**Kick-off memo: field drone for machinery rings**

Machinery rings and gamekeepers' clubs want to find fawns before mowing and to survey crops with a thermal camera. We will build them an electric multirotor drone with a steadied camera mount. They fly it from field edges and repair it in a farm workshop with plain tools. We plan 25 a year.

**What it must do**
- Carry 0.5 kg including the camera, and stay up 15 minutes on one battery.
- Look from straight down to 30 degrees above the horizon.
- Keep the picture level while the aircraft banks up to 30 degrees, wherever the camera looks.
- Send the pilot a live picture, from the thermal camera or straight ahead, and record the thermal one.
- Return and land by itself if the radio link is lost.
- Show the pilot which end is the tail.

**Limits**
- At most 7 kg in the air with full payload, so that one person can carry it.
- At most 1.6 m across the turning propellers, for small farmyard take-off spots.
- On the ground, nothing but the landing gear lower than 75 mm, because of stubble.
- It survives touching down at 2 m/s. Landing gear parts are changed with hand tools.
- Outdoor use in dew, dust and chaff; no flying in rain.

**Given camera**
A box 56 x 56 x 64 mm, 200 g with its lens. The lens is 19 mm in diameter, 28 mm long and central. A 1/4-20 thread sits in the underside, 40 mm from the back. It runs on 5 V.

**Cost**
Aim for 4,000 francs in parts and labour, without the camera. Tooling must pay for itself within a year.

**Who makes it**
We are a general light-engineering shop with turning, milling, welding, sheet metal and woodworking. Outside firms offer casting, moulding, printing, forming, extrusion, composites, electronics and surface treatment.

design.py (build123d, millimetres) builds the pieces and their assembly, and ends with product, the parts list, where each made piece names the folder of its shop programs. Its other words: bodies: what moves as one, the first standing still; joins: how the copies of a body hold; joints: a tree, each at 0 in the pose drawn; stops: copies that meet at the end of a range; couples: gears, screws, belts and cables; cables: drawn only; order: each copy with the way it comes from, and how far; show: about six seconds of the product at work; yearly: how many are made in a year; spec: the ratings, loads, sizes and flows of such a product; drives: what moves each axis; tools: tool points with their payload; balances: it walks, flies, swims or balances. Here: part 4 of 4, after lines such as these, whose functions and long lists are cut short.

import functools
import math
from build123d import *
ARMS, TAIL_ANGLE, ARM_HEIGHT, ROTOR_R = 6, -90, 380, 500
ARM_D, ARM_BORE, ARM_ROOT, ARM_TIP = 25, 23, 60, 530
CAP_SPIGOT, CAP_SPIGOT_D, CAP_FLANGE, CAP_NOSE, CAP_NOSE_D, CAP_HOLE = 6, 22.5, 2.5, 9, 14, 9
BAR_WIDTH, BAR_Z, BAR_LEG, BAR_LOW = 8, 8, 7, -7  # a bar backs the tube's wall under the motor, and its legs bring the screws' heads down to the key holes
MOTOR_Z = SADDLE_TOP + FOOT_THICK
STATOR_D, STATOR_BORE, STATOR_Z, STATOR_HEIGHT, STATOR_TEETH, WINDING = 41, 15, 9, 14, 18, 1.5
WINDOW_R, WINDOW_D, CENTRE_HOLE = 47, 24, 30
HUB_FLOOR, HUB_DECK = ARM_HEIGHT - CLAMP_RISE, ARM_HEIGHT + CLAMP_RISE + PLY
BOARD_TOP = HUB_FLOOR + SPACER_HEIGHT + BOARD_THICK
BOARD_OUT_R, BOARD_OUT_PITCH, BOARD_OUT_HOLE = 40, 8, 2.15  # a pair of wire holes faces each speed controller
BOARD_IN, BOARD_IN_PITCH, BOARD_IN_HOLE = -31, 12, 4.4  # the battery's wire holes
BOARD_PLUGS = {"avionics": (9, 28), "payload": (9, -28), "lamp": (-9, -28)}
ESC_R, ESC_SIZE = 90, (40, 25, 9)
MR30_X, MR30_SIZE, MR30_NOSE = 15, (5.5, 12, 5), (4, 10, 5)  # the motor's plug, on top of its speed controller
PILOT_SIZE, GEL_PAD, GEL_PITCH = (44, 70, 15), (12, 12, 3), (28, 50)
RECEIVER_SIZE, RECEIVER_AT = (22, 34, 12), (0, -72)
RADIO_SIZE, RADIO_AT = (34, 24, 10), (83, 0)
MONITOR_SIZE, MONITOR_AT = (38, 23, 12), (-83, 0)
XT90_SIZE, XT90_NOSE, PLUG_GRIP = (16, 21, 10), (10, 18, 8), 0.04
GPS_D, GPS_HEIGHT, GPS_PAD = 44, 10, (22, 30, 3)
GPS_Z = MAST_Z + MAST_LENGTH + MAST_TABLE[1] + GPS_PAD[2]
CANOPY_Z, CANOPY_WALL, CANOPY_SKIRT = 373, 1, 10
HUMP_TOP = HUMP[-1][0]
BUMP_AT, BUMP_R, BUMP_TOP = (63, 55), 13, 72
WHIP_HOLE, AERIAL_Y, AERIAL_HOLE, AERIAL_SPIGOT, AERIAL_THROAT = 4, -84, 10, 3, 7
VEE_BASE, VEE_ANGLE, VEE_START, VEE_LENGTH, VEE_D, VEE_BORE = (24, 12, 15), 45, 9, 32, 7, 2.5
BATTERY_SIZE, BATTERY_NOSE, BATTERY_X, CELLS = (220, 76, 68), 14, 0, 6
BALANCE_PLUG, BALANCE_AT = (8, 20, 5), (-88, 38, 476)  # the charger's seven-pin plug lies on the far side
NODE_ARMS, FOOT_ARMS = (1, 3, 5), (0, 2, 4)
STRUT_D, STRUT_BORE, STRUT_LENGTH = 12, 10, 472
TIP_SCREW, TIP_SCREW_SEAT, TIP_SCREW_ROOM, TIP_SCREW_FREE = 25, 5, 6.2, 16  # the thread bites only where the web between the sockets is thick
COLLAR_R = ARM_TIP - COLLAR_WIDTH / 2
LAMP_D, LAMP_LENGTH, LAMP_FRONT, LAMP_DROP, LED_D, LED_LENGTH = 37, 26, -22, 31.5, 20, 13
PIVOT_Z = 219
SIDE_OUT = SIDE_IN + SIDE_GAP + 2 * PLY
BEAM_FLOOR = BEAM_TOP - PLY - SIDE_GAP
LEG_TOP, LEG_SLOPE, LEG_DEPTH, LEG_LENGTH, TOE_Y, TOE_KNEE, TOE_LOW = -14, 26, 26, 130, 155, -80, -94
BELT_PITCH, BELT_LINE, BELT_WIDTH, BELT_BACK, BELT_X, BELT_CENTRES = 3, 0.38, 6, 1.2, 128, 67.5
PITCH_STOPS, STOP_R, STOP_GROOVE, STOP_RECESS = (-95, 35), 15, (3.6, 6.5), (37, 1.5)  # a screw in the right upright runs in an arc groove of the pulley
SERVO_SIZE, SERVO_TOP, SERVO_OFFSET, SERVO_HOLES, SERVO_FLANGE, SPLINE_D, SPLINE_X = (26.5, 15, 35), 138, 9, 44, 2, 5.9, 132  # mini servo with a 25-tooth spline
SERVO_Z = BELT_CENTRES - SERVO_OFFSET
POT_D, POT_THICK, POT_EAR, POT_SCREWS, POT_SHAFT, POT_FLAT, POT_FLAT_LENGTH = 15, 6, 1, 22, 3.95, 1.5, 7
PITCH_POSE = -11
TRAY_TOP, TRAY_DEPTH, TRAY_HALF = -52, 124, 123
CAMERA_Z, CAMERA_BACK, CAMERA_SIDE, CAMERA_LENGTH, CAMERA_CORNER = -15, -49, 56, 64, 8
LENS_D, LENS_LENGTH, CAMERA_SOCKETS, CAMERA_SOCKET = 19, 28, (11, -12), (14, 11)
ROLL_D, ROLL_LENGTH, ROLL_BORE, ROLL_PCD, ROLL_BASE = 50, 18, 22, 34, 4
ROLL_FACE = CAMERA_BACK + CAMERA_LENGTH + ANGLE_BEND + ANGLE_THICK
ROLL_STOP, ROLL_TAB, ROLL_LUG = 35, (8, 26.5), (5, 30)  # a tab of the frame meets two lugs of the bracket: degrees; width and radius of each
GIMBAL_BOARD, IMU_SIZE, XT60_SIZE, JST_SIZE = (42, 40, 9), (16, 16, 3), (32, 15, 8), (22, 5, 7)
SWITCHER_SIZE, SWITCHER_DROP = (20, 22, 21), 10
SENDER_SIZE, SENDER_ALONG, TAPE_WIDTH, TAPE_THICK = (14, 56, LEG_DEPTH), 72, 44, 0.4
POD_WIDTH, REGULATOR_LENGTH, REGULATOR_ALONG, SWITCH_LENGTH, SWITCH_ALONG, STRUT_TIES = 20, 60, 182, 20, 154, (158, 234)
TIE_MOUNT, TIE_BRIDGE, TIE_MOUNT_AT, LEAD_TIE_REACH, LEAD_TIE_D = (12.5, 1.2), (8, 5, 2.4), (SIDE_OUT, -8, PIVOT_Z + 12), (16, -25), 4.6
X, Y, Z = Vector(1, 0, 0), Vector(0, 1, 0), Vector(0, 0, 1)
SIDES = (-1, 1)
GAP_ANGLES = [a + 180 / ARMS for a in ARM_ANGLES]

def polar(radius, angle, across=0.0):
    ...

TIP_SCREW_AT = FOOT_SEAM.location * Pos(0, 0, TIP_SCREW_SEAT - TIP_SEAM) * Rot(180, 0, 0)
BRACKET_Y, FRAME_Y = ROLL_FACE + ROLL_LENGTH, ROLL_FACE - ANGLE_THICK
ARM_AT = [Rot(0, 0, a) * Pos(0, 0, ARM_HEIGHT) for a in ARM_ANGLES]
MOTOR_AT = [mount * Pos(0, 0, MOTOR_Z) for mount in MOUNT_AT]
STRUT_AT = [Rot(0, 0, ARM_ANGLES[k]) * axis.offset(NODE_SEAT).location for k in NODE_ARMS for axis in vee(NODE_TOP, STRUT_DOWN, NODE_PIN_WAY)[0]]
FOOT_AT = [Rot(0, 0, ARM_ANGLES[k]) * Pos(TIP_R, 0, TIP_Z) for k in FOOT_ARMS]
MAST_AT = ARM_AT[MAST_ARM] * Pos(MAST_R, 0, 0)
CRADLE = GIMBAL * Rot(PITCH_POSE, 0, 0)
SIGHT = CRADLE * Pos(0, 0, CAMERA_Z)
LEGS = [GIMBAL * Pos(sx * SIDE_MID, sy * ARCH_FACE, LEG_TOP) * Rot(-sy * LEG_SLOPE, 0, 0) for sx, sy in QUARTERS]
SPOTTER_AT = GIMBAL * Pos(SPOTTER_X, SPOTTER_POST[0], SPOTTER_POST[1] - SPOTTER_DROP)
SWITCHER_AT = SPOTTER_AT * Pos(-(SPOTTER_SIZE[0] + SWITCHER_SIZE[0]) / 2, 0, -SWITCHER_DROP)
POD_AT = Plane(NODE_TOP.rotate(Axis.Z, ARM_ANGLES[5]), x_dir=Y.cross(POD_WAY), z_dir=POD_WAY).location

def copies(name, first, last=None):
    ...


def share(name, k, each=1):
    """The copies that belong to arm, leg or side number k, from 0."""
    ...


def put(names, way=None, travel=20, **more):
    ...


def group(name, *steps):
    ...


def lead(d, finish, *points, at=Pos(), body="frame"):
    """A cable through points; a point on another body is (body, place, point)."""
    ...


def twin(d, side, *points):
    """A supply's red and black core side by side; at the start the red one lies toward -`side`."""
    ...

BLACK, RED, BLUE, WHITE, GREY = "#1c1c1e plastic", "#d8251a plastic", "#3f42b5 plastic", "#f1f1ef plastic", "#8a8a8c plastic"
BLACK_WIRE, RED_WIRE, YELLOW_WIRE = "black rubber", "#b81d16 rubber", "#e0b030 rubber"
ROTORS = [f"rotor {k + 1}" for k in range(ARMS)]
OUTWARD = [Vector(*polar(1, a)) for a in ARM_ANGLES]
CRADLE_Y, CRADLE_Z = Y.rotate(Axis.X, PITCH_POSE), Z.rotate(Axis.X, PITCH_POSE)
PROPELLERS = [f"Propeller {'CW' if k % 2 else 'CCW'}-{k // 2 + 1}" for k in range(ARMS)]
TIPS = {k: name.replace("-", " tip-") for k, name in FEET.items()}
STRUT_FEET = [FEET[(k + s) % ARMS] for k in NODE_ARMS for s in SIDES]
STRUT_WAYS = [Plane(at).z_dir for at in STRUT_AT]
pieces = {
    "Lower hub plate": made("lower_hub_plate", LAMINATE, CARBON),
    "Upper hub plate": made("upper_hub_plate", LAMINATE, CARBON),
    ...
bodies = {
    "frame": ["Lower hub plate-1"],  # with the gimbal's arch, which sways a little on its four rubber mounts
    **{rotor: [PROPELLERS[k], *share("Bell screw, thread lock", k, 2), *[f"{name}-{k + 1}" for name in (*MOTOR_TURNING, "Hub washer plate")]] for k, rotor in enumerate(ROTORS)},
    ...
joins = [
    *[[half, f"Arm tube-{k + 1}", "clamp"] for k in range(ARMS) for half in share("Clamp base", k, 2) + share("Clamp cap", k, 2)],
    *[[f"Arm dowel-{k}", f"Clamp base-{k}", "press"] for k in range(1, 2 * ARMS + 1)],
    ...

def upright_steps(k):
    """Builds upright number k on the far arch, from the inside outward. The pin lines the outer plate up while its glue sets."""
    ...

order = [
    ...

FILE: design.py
    group("gimbal", put("Arch plate-2"), *upright_steps(0), *upright_steps(1), put("Pilot camera bracket-1", -X, 10), put("Pilot bracket screw-1", -X, 12),
          put(copies("Arch spacer", 1, 2), -Y, 60), put(copies("Arch screw", 3, 4), Y, 12), put("Arch plate-1", path=[[0, -6, 0], [0, 0, 160]]), put(copies("Arch screw", 1, 2), -Y, 12),
          put("@beam floor", -Z, 60), put("Beam top plate-1", Z, 10), put(copies("Beam screw", 5, 8), Z, 12),
          put("Servo pulley-1", -X, 15), put("Spline screw-1", -X, 15), put("@pulley", -X, 20),
          put("Pitch belt-1", in_place="wound"),  # an endless belt, laid over both pulleys with the carrier slid down
          put("Carrier clamp bar-1", -Y, 10), put("Carrier clamp bar-2", Y, 10), put(copies("Carrier screw", 1, 2), -Y, 15), put(copies("Carrier screw", 3, 4), Y, 15),
          *[put(f"{name}-{k + 1}", X * -s, 15) for k, s in enumerate(SIDES) for name in ("Cheek", "Pin washer", "Pin screw, thread lock")], put(copies("Pulley screw", 1, 3), -X, 15),
          put(copies("Cheek nut", 1, 2), X, 10), put(copies("Cheek nut", 3, 4), -X, 10), put("Camera tray-1", -CRADLE_Z, 10), put(copies("Cheek screw", 1, 4), -CRADLE_Z, 15),
          put("@camera head", path=[list(CRADLE_Z * 3), [0, 150, 0]]), put(copies("Bracket washer", 1, 2), -CRADLE_Z, 10), put(["Thumb screw-1", "Bracket screw-1"], -CRADLE_Z, 15),
          put(copies("Toe bumper", 1, 2), -Z, 10), put("Gimbal plug-1", Z, 10), put("Accessory plug-1", -Y, 10), put(["Video recorder-1", "Recorder plug-1"], -X, 20), put("Recorder tie-1", in_place="tied"),
          put("Pilot camera-1", Z, 10), put("Video switcher-1", -X, 20), put(["Video transmitter-1", "Aerial stem-1", "Mushroom aerial-1"], X, 20), put("Transmitter tape-1", in_place="wound"),
          put("Tie mount-1", X, 10), put(["Lead tie-1", "Plug tie-1"], in_place="tied")),

    put("Lower hub plate-1"), put(copies("Damper", 1, 4), -Z, 10), put(copies("Catch post", 1, 2), -Z, 10), put(copies("Catch screw, thread lock", 1, 2), Z, 12),
    put(copies("Board spacer", 1, 4), Z), put("Distribution board-1", Z), put(copies("Board screw", 1, 4), Z), put(copies("Board nut", 1, 4), -Z, 10), put(copies("Speed controller", 1, ARMS), Z),
    *[put(f"@arm {k + 1}", Z, 60) for k in range(ARMS)], put(copies("Hub screw, thread lock", 1, 4 * ARMS), -Z, 12), put(copies("Phase plug", 1, ARMS), Z, 10),
    put("@deck", Z), put(copies("Deck screw, thread lock", 1, 4 * ARMS), Z, 12), put("Board plug-1", X, 12),  # its leads are soldered to the board on the bench
    put("@gimbal", -Z, 30), put(copies("Catch washer", 1, 2), -Z, 10), put(copies("Catch screw, thread lock", 3, 4), -Z, 12),
    # The nodes sit loose on their arms until here; the pinned truss sets them true before their clamps are tightened
    *[step for first, second in ((0, 5), (2, 1), (4, 3)) for step in (
        put(f"Strut-{first + 1}", STRUT_WAYS[first], 40), put(STRUT_FEET[first], STRUT_WAYS[first], 35), put(f"Strut-{second + 1}", STRUT_WAYS[second], STRUT_LENGTH + 30))],
    *[put(share("Strut pin", n, 2), Plane(at).x_dir, 25) for n, at in enumerate(STRUT_AT)],
    *[put(name, Plane(at * TIP_SCREW_AT).z_dir, TIP_SCREW + 10) for n, (k, at) in enumerate(zip(FOOT_ARMS, FOOT_AT)) for name in (TIPS[k], f"Tip screw-{n + 1}")],
    put("Mast foot-1", Z), put("Mast clamp-1", -Z), put(copies("Mast screw", 1, 2), -Z), *[put(name, Z) for name in ("Mast-1", "Mast head-1", "Compass pad-1", "Navigation unit-1")],
    put(["Arming switch-1", "Payload regulator-1"], Plane(POD_AT).x_dir, 10), put(copies("Strut tie", 1, 2), in_place="tied"),
    put("Lamp holder-1", -Z), put("Lamp clamp-1", OUTWARD[0], 30), put(copies("Lamp screw", 1, 2), Z, 20), put("Tail lamp-1", OUTWARD[0], 40),
    put("Canopy-1", Z, 75), put("Aerial holder-1", Z), put(copies("Tray spacer", 1, 4), Z), put("Battery tray-1", Z), put(copies("Tray screw", 1, 4), Z), put("Battery pad-1", Z),
    put(PROPELLERS, Z), put(copies("Hub washer plate", 1, ARMS), Z), put(copies("Bell screw, thread lock", 1, 2 * ARMS), Z),
    put(["Battery-1", "Balance plug-1"], Z, 30), put("Lead sleeve-1", in_place="threaded"), put(copies("Battery strap", 1, 2), in_place="tied"), put("Battery plug-1", -X, 30),
]

# Supply rails
#   22.2 V, 46 A in hover and 100 A at full thrust: battery, anti-spark plug, power monitor, board plug, distribution board, six 40 A speed controllers, and three phases by a plug to each motor.
#   As on any aircraft, nothing cuts this path in flight: the flight controller lands on the monitor's low-voltage reading, and the pack is charged off the aircraft through its balance lead.
#   5 V, 1.5 A, from a 3 A converter behind a 3 A fuse: flight controller, and from it navigation unit, receiver, telemetry radio and arming switch.
#   12 V, 4.1 A at the peak of both gimbal drives, from a 5 A converter behind a 5 A fuse: tail lamp, and by a 10 A plug and the gimbal plug the gimbal controller, video transmitter and payload regulator.
#   From the gimbal controller: 6 V and pulses to the pitch servo, which reads the potentiometer; three phases and encoder lines to the roll motor; the inertial sensor.
#   From the payload regulator, 5 V, 1.4 A: recorder and by its USB lead the camera; video switcher and by its lead the pilot camera.
#   From the flight controller: pulses to the speed controllers, the gimbal controller, the video switcher's select input and the recorder's trigger.
#   The arming switch enables the six motor outputs; the motor stop is on the pilot's transmitter; the battery plug isolates everything.
# A cable of several cores is drawn as one, and the small plugs and the ties that hold the leads are left off
FLOOR_Z, ESC_Z, BOARD_Z = (z - ARM_HEIGHT for z in (HUB_FLOOR, HUB_FLOOR + ESC_SIZE[2], BOARD_TOP))
ESC_IN, PILOT_SIDE, PILOT_Z = ESC_R - ESC_SIZE[0] / 2, PILOT_SIZE[0] / 2 - 1, HUB_DECK + GEL_PAD[2] + PILOT_SIZE[2] / 2
PHASE_D, PHASE_PITCH, BESIDE_BAR = 2.2, 2.4, BAR_WIDTH / 2 + 1.7
(PLUG_X, BOARD_PLUG_X), PLUG_Z = [MONITOR_AT[0] + s * (MONITOR_SIZE[0] / 2 + XT90_SIZE[0]) for s in SIDES], HUB_DECK + MONITOR_SIZE[2] / 2
CONTROL_X, CONTROL_Z = GIMBAL_BOARD[0] / 2, PIVOT_Z + BEAM_FLOOR + GIMBAL_BOARD[2] / 2
BESIDE_BOARD = (50.5, 8)  # leads go down through a window here, between the board's rim and the speed controller's leads
VEE_Z = CANOPY_Z + HUMP_TOP + VEE_START


def in_gap(radius, across, z):
    """A point beside an arm, on the line of its speed controller."""
    return *polar(radius, 180 / ARMS, across), z

def phase_lead(at, k):
    y = k * PHASE_PITCH
    return lead(PHASE_D, BLACK_WIRE, *[in_gap(ESC_R + MR30_X - back, -1.5 * y, ESC_Z + MR30_SIZE[2] + up) for back, up in ((0, 0), (1, 3.5), (8, 9), (21, 9.5))],
                in_gap(70, -y, 6.5), in_gap(55, -y, 5 + y / 2), (40, 15, 3 + y), (47, 3, 1 + y), (ARM_ROOT, 0, y),
                (ARM_ROOT + 40, y / 2, y - 1), (ARM_ROOT + 100, y, -2), (ROTOR_R - 120, y + 1, -2), (ROTOR_R - 75, 4 + 0.8 * y, -0.8 * y), *[(ROTOR_R + x, BESIDE_BAR, -y) for x in (-40, -20, 0, 12, 20)],
                (ARM_TIP + 1.5, 1.4 + 0.8 * y, 0.3 - 0.7 * y), (ARM_TIP + CAP_NOSE - 1, y, 0.9), (ARM_TIP + 17, y, 6), (ARM_TIP + 16, y, 16), (ARM_TIP + 7, y, 21.5),
                (ROTOR_R + 25, y, 22), (ROTOR_R + 20.5, y, 23.5), (ROTOR_R + 17.5, y, MOTOR_Z + STATOR_Z - WINDING), at=at)


def branch_lead(at, s):
    y = s * BOARD_OUT_PITCH / 2
    return lead(2.6, RED_WIRE if s > 0 else BLACK_WIRE, in_gap(BOARD_OUT_R, y, BOARD_Z), in_gap(BOARD_OUT_R + 2, y, BOARD_Z + 5), in_gap(BOARD_OUT_R + 10, y, BOARD_Z + 8), in_gap(ESC_IN - 10, y, BOARD_Z + 2.5),
                in_gap(ESC_IN - 4, y, FLOOR_Z + 5.5), in_gap(ESC_IN, y, FLOOR_Z + 5), at=at)


def signal_lead(angle):
    """From a speed controller up through its window to the flight controller's side; the one under the board plug goes round it."""
    sx, y = math.copysign(1, polar(1, angle)[0]), 26 * round(polar(1, angle)[1])
    window = ((60, 9, 386), (48, 11.5, 392), (41, 12, 401)) if angle == 180 else ((WINDOW_R + 10, 4, HUB_DECK - 8), (WINDOW_R + 6, 0, HUB_DECK + 1))
    rise = [(*polar(r, angle, across), z) for r, across, z in ((ESC_IN + 3, 9, ARM_HEIGHT + ESC_Z), (ESC_IN, 9, ARM_HEIGHT), *window)]
    bend = (sx * 33, 1.35 * y, PILOT_Z) if y else (-35, -6, PILOT_Z) if angle == 180 else (sx * 45, 0, PILOT_Z + 1)
    return lead(1.6, WHITE, *rise, bend, (sx * (PILOT_SIDE + 6), 1.05 * y, PILOT_Z), (sx * PILOT_SIDE, y, PILOT_Z))


def payload_lead(k, *end):
    """From the flight controller's front down through the hub, and over the beam's left shoulder."""
    x, y = polar(BESIDE_BOARD[0], 120, BESIDE_BOARD[1])
    return lead(1.4, BLACK_WIRE, (-14, PILOT_SIZE[1] / 2, 404 + k), (-16, 40.5, 404 + k), (-24, 42, 403.5 + k), *[(x - k, y, z) for z in (HUB_DECK - 2, 385, 372, HUB_FLOOR - 1)],
                (-42, 32, 355 + k), (-70, 17, 355 + k), (-110, 14 + 0.7 * k, 353 + 0.7 * k), (-150, 14 + k, 336), *end)


def aerial_wire(s, reach, end_z):
    out = lambda along: (s * polar(along, 90 - VEE_ANGLE)[0], AERIAL_Y, VEE_Z + polar(along, 90 - VEE_ANGLE)[1])
    return lead(1.3, "#5c5442 rubber", (s, AERIAL_Y, HUB_DECK + RECEIVER_SIZE[2]), (s, AERIAL_Y, VEE_Z - 12), (s * 0.8, AERIAL_Y, VEE_Z - 1.5), out(5), out(12), out(VEE_LENGTH - 2), out(VEE_LENGTH + 4),
                (s * 60, AERIAL_Y, VEE_Z + 36), (s * 110, AERIAL_Y, VEE_Z + 33), (s * reach, AERIAL_Y, end_z))


def cradle_lead(d, shift, *end):
    """From the gimbal controller down the left upright, across the pitch joint on its axis, and along the tray."""
    return lead(d, BLACK_WIRE, (-CONTROL_X, shift - 8, CONTROL_Z), (-60, shift - 8, CONTROL_Z + 2), (-112, shift - 8, CONTROL_Z), (-142, shift - 6, 300), (-146, shift - 3, 272), (-136, shift, 258), (-122, shift, 260),
                (-109, shift + 2, 249), (-106, shift + 2, PIVOT_Z + 10), *[("cradle", CRADLE, p) for p in ((-105, shift + 5, -12), (-101, shift + 14, -34), (-78, shift + 30, TRAY_TOP + 5), (-54, shift + 34, TRAY_TOP + 9))], *end)


cables = [
    *[phase_lead(at, k) for at in ARM_AT for k in (-1, 0, 1)],
    *[branch_lead(at, s) for at in ARM_AT for s in SIDES],
    *[signal_lead(a) for a in GAP_ANGLES],
    # Battery to its plug and its balance plug, and board plug to board
    *[lead(5, finish, (-BATTERY_SIZE[0] / 2 - BATTERY_NOSE + 3, y, 480), (-132, y, 483), (-152, y, 487), (-173, y, 472), (-177 + y, y, 445), (-174 + y, y, 420), (-155, y, PLUG_Z + 1), (-132, y, PLUG_Z), (PLUG_X, y, PLUG_Z))
      for y, finish in ((-5, BLACK_WIRE), (5, RED_WIRE))],
    lead(2.4, WHITE, (-BATTERY_SIZE[0] / 2 - BATTERY_NOSE + 3, 25, 470), (-127, 26.5, 470), (-132, 35, 471), (-126, 43.5, 473), (-110, 42, 476), (BALANCE_AT[0] - BALANCE_PLUG[0] / 2, BALANCE_AT[1] + 2.5, BALANCE_AT[2])),
    *[lead(5, finish, *[(BOARD_PLUG_X + x, y, PLUG_Z - rise + z) for rise in [BOARD_IN - BOARD_PLUG_X] for x, z in (polar(rise, a) for a in (90, 80, 60, 40, 20, 0))], (BOARD_IN, y, BOARD_TOP + 8), (BOARD_IN, y, BOARD_TOP))
      for y, finish in ((-BOARD_IN_PITCH / 2, RED_WIRE), (BOARD_IN_PITCH / 2, BLACK_WIRE))],
    # Flight controller: supply, power monitor, navigation unit, receiver, telemetry radio, arming switch, gimbal commands
    *twin(1.6, X, (*BOARD_PLUGS["avionics"], BOARD_TOP), (*BOARD_PLUGS["avionics"], BOARD_TOP + 9), (5, 15, 389), (0, 5, HUB_DECK - 2), (0, 4, HUB_DECK + GEL_PAD[2])),
    lead(2, BLACK_WIRE, (-72, 7, HUB_DECK + MONITOR_SIZE[2]), (-68, 8, 416), (-52, 12, 416), (-34, 13, PILOT_Z + 1), (-PILOT_SIDE, 13, PILOT_Z)),
    lead(2.5, BLACK_WIRE, *[("frame", MAST_AT, p) for p in ((-GPS_D / 2, 0, GPS_Z + 2.5), (-28, 0, GPS_Z + 0.5), (-32.5, 0, GPS_Z - 10), (-22, 0, GPS_Z - 28), (-9, 0, 72), (-11, 0, 36), (-18, 0, 19.5), (-32, 0, 14.4), (-48, 0, 14.2))],
         (0, 116, 396), (0, 106, HUB_DECK + 2.5), (0, 80, HUB_DECK + 5), (0, 50, PILOT_Z + 1), (0, PILOT_SIZE[1] / 2, PILOT_Z + 2)),
    lead(2, BLACK_WIRE, (0, RECEIVER_AT[1] + RECEIVER_SIZE[1] / 2, 405), (0, -45, 406.5), (0, -PILOT_SIZE[1] / 2, PILOT_Z)),
    lead(2, BLACK_WIRE, (RADIO_AT[0] - RADIO_SIZE[0] / 2, 6, 404), (56, 8, 406), (36, 13, PILOT_Z), (PILOT_SIDE, 13, PILOT_Z)),
    lead(2, BLACK_WIRE, (-PILOT_SIDE, -13, PILOT_Z), (-30, -15, PILOT_Z), (-36, -25, 405), (-27, -39, 402), *[(*polar(BESIDE_BOARD[0], 240, BESIDE_BOARD[1]), z) for z in (390, 378, 368)],
         (-20, -52, 360), (-32, -68, 357), (-70, -86, 354), (-135, -125, 335), (-176, -180, 300), ("frame", POD_AT, (18, 0, SWITCH_ALONG - 14)), ("frame", POD_AT, (16, 0, SWITCH_ALONG))),
    lead(2, BLACK_WIRE, (PILOT_SIDE, -13, PILOT_Z), (34, -13, PILOT_Z), (47, -8, 403), (52, -8, 385), (52, -8, HUB_FLOOR - 3), (48, -8, 340), (36, -8, CONTROL_Z + 2), (CONTROL_X, -8, CONTROL_Z)),
    # Aerials
    aerial_wire(-1, 152, 480), aerial_wire(1, 158, 495),
    lead(2.4, BLACK_WIRE, (90, 6, HUB_DECK + RADIO_SIZE[2]), (90, 9, 416), (85, 34, 421), (69, 52, 426), (BUMP_AT[0], BUMP_AT[1], 438), (BUMP_AT[0], BUMP_AT[1], 448), (75, 55, 485), (79, 55, 522), (74, 55, 550), (65, 55, 570)),
    # Tail lamp, through its arm
    *twin(1.3, X, (*BOARD_PLUGS["lamp"], BOARD_TOP), (*BOARD_PLUGS["lamp"], BOARD_TOP + 8), (-7, -36, 383), (-4, -50, 377), (-3, -ARM_ROOT - 6, 374),
         *[("frame", ARM_AT[0], p) for p in ((ARM_ROOT + 60, 0, -6), (ROTOR_R - 120, -1, -6), *[(ROTOR_R + x, -BESIDE_BAR - 0.4, -4) for x in (-40, -20, 0, 12, 20)], (ARM_TIP + 1, -1.6, -2.4), (ARM_TIP + CAP_NOSE - 1, -0.5, -2.3),
                                             (ARM_TIP + 17, -8, -1), (ARM_TIP + 12, -27, 8), (ARM_TIP - 6, -38, 0),
                                             (ROTOR_R, -33, -20), (ROTOR_R - 28, -20, -LAMP_DROP), (ROTOR_R - 33, -6, -LAMP_DROP), (ROTOR_R - 22, 0, -LAMP_DROP), (COLLAR_R + LAMP_FRONT - LED_LENGTH, 0, -LAMP_DROP))]),
    # 12 V to the gimbal plug, and on to controller, regulator and transmitter
    *twin(2, Y, (*BOARD_PLUGS["payload"], BOARD_TOP), (*BOARD_PLUGS["payload"], BOARD_TOP + 12), (15, -29, 391), (27, -34, 390), *[(*polar(BESIDE_BOARD[0], 300, BESIDE_BOARD[1] + 0.5), z) for z in (378, HUB_FLOOR - 1)],
         (24, -50, 354), (-10, -56.5, 353), (-34, -56.5, 354)),
    *twin(2, Y, (-66, -54, 354), (-78, -58, 354), (-92, -50, 355), (-100, -25, 355), (-97, -4, 343), (-75, 4, 330), (-40, 4, CONTROL_Z), (-CONTROL_X, 4, CONTROL_Z)),
    *twin(1.4, Z, (-66, -61, 354), (-82, -68, 357), (-130, -110, 345), (-182, -170, 308), (-184, -205, 272), ("frame", POD_AT, (40, -7, REGULATOR_ALONG - 4)), ("frame", POD_AT, (33, 0, REGULATOR_ALONG + 8)),
         ("frame", POD_AT, (STRUT_D / 2 + POD_WIDTH, 0, REGULATOR_ALONG + 13))),
    *[lead(2, finish, (-34, -52 + k, 354), (-20, -48 + k, 351 + k), (15, -39, 338 + k), (62, -41, 328 + k), (95, -33, 334 + k), (135, -31, 329 + k), (163 + k, -33, 306), (175 + k, -32, 268), tuple(Vector(TIE_MOUNT_AT) + Vector(LEAD_TIE_REACH) + X * k), (177 + k, -41, 190),
           ("frame", LEGS[2], (23 + k, 12 - SENDER_ALONG + SENDER_SIZE[1] / 2, -LEG_DEPTH / 2)), ("frame", LEGS[2], (23 + k, SENDER_SIZE[1] / 2 - SENDER_ALONG, -LEG_DEPTH / 2))) for k, finish in ((-1.1, RED_WIRE), (1.1, BLACK_WIRE))],
    # Payload regulator to recorder and switcher; accessory lead; video from recorder and pilot camera
    lead(2.2, BLACK_WIRE, ("frame", POD_AT, (16, 6, REGULATOR_ALONG + 6)), ("frame", POD_AT, (18, 20, REGULATOR_ALONG)), (-200, -150, 290), (-222, -70, 318), (-204, -20, 324), (-188, -8, 318), (-186, -6, 310)),
    lead(2.2, RED_WIRE, ("frame", POD_AT, (16, 0, REGULATOR_ALONG + REGULATOR_LENGTH)), ("frame", POD_AT, (20, 4, REGULATOR_ALONG + REGULATOR_LENGTH + 16)), (-158, -215, 172), (-190, -130, 170), (-212, -40, 175),
         ("frame", SWITCHER_AT, (-5, -30, 8)), ("frame", SWITCHER_AT, (-5, -SWITCHER_SIZE[1] / 2, 8))),
    lead(2, RED_WIRE, (-142.3, -29.5, 323.8), (-152, -30, 323), (-166, -26, 319), (-180, -16, 319), (-184, -14, 310)),
    lead(2, YELLOW_WIRE, (-193, 8, 236), (-194, 9, 228), (-208, 18, 217), *[("frame", SWITCHER_AT, (0, -5, SWITCHER_SIZE[2] + up)) for up in (10, 0)]),
    lead(2, BLACK_WIRE, *[("frame", SPOTTER_AT, p) for p in ((-5, -17, 18), (-5.5, -23, 18), (-12, -30, 17.5), (-21, -28, 13))], *[("frame", SWITCHER_AT, (0, y, 17)) for y in (-19, -SWITCHER_SIZE[1] / 2)]),
    # The flight controller starts the recorder
    payload_lead(-1, (-176, 14, 326), (-186, 14, 318), (-187, 14, 310)),
    payload_lead(1, (-190, 28, 324), (-212, 35, 280), *[("frame", SWITCHER_AT, (0, 5, SWITCHER_SIZE[2] + up)) for up in (25, 0)]),
    # The recorder's spare output, for a monitor on the ground, hangs under the left front leg
    lead(2, YELLOW_WIRE, (-176, -20, 236), (-175, -24, 226), (-170, -42, 214), (-152, -51, 207), (-133, -51, 194), (-130, -50, 170), (-134, -44, 148), (-141, -12, 131), (-139, 25, 139), (-134, 46, 154), (-133, 57, 152), (-133, 60, 143)),
    lead(7, "#e2dccb plastic", (-133, 60, 143), (-133, 61, 121)),
    # Video from the switcher, inside the arch, to the transmitter
    lead(2, YELLOW_WIRE, *[("frame", SWITCHER_AT, (4, y, 5)) for y in (-SWITCHER_SIZE[1] / 2, -20)], (-204, -6, 184), (-182, -9, 197), (-SIDE_OUT, -9, 199), (-157, -11, 203), (-152, -17, 217), (-150, -18, 250), (-145, -19, 290), (-131, -19, 320), (-105, -18, 336), (-60, -18, 338),
         (60, -18, 338), (105, -18, 336), (131, -17, 321), (141, -17, 301), (142, -17, 270), (143, -17, 235), (152, -11, 206), (SIDE_OUT, -9, 199), (175, -15, 196), (175, -29, 184),
         *[("frame", LEGS[2], (23, along + SENDER_SIZE[1] / 2 - SENDER_ALONG, 6 - LEG_DEPTH)) for along in (12, 0)]),
    # Gimbal controller to servo, roll motor and inertial sensor, and potentiometer to servo; the controller's service lead hangs under the beam
    lead(2.6, BLACK_WIRE, (-CONTROL_X, -2, CONTROL_Z), (-28, -1, CONTROL_Z - 1), (-35, 5, 317), (-42, 9, 310)), lead(6.5, BLACK_WIRE, (-42, 9, 310), (-58, 10, 302.5)),
    *[lead(1.2, finish, (CONTROL_X, 8 + k, CONTROL_Z), (60, 8 + k, CONTROL_Z + 2), (112, 4 + k, CONTROL_Z + 2), (136, k, 317), (142, k, 304), (142, k, PIVOT_Z + SERVO_Z + SERVO_SIZE[2] / 2))
      for k, finish in ((-1.3, BLACK_WIRE), (0, RED_WIRE), (1.3, WHITE))],
    lead(1.6, BLACK_WIRE, (-171, 0, PIVOT_Z - POT_D / 2), (-173, 1, 207), (-173, 6, 201), (-SIDE_OUT, 9, 199), (-157, 11, 203), (-152, 17, 217), (-150, 18, 250), (-145, 19, 290), (-131, 19, 320), (-105, 18, 336), (-60, 18, 338),
         (60, 18, 338), (105, 17, 336), (130, 11, 325), (141, 5.5, 309), (142, 5, PIVOT_Z + SERVO_Z + SERVO_SIZE[2] / 2)),
    cradle_lead(2.4, 0, ("cradle", SIGHT, (-28, BRACKET_Y - 2, -22)), ("cradle", SIGHT, (*polar(ROLL_D / 2 - 2, 218)[:1], BRACKET_Y - 2, polar(ROLL_D / 2 - 2, 218)[1]))),
    cradle_lead(1.5, -2.5, *[("cradle", SIGHT, p) for p in ((-45, BRACKET_Y + 9, -11), (-43, BRACKET_Y + 5, 15))],  # a bow beside the roll motor gives the slack for its travel
                *[("camera", SIGHT, p) for p in ((-35, FRAME_Y, 31), (-22, FRAME_Y - 13, 34), (-IMU_SIZE[0] / 2, FRAME_Y - 14, CAMERA_SIDE / 2 + 2))]),
    # The camera's lead arcs from the recorder, outside the tray's swing, to a coil at the tray's edge
    lead(4, BLACK_WIRE, (-176, -31.5, 258), (-174, -33, 270), (-158, -44, 283), (-131, -64, 283), (-100, -86, 261), (-69, -110, 211),
         *[("cradle", CRADLE, p) for p in ((-40, -99, -59), (-12, -74, -84), (-24, -72, -104), (-43, -70, -94), (-47, -68, -72), (-40, -82, -58), (-38, -98, -69), (-52, -98, -88), (-75, -86, -85), (-69, -73, -64), (-52, -70, -44))],
         *[("camera", SIGHT, (x, CAMERA_BACK - CAMERA_SOCKET[1] - 11, z)) for x, z in ((-36, -17), (-26, -12.5), (-CAMERA_SOCKETS[0] - 5, CAMERA_SOCKETS[1]))]),
]

product = {
    "name": "Hexacopter field drone with camera gimbal",
    "yearly": 25,
    "pieces": pieces,
    "bodies": bodies,
    "joins": joins,
    "joints": [
        *[{"name": rotor, "type": "hinge", "on": "frame", "moves": rotor, "at": list(at.position), "axis": [0, 0, 1]} for rotor, at in zip(ROTORS, MOTOR_AT)],
        {"name": "gimbal pitch", "type": "hinge", "on": "frame", "moves": "cradle", "at": [0, 0, PIVOT_Z], "axis": [1, 0, 0], "range": [stop - PITCH_POSE for stop in PITCH_STOPS]},  # worked from straight down to 30 degrees up
        {"name": "gimbal roll", "type": "hinge", "on": "cradle", "moves": "camera", "at": list((SIGHT * Pos(0, ROLL_FACE, 0)).position), "axis": list(CRADLE_Y), "range": [-ROLL_STOP, ROLL_STOP]},  # worked to 30 degrees each way
        {"name": "servo output", "type": "hinge", "on": "frame", "moves": "servo output", "at": [SERVO_TOP, 0, PIVOT_Z + BELT_CENTRES], "axis": [1, 0, 0]},
    ],
    "stops": [*[{"joint": "gimbal pitch", "at": stop - PITCH_POSE, "between": ["Pitch pulley-1", "Stop screw, thread lock-1"]} for stop in PITCH_STOPS],
              *[{"joint": "gimbal roll", "at": s * ROLL_STOP, "between": ["Roll frame-1", "Roll bracket-1"]} for s in SIDES]],
    "couples": [{"follows": "servo output", "drive": "gimbal pitch", "between": ["Servo pulley-1", "Pitch pulley-1"], "belt": "Pitch belt-1"}],
    "drives": [
        *[{"joint": rotor, "by": [f"Motor stator-{k + 1}", f"Rotor magnets-{k + 1}"], "rated": 0.3, "peak": 0.5, "speed": 6500 * 6} for k, rotor in enumerate(ROTORS)],
        {"joint": "gimbal pitch", "by": ["Pitch servo case-1", "Pitch servo output-1"], "rated": 0.45, "peak": 1.2, "speed": 120},  # behind the 3:1 belt; rated at a third of the servo's stall torque
        {"joint": "gimbal roll", "by": ["Roll motor stator-1", "Roll motor rotor-1"], "rated": 0.1, "peak": 0.2, "speed": 120},
    ],
    "tools": [{"on": "Camera lens-1", "at": list((SIGHT * Pos(0, CAMERA_BACK + CAMERA_LENGTH + LENS_LENGTH - 2, 0)).position), "payload_kg": 0.3}],  # the gimbal carries 0.5 kg, of which the camera takes 0.2
    "balances": True,
    "cables": cables,
    "order": order,
    "show": [{"move": {**{rotor: turns * 360 * (-1) ** k for k, rotor in enumerate(ROTORS)}, "gimbal pitch": pitch - PITCH_POSE, "gimbal roll": roll}, "seconds": 1.5, "steady": True}
             for turns, pitch, roll in ((2, 25, 0), (5, -45, 25), (8, -90, -25), (11, PITCH_POSE, 0))],
    "spec": {"grams": 6500, "volts": 22.2, "watts": 1030, "run_hours": 0.25, "use": "outdoor"},
}
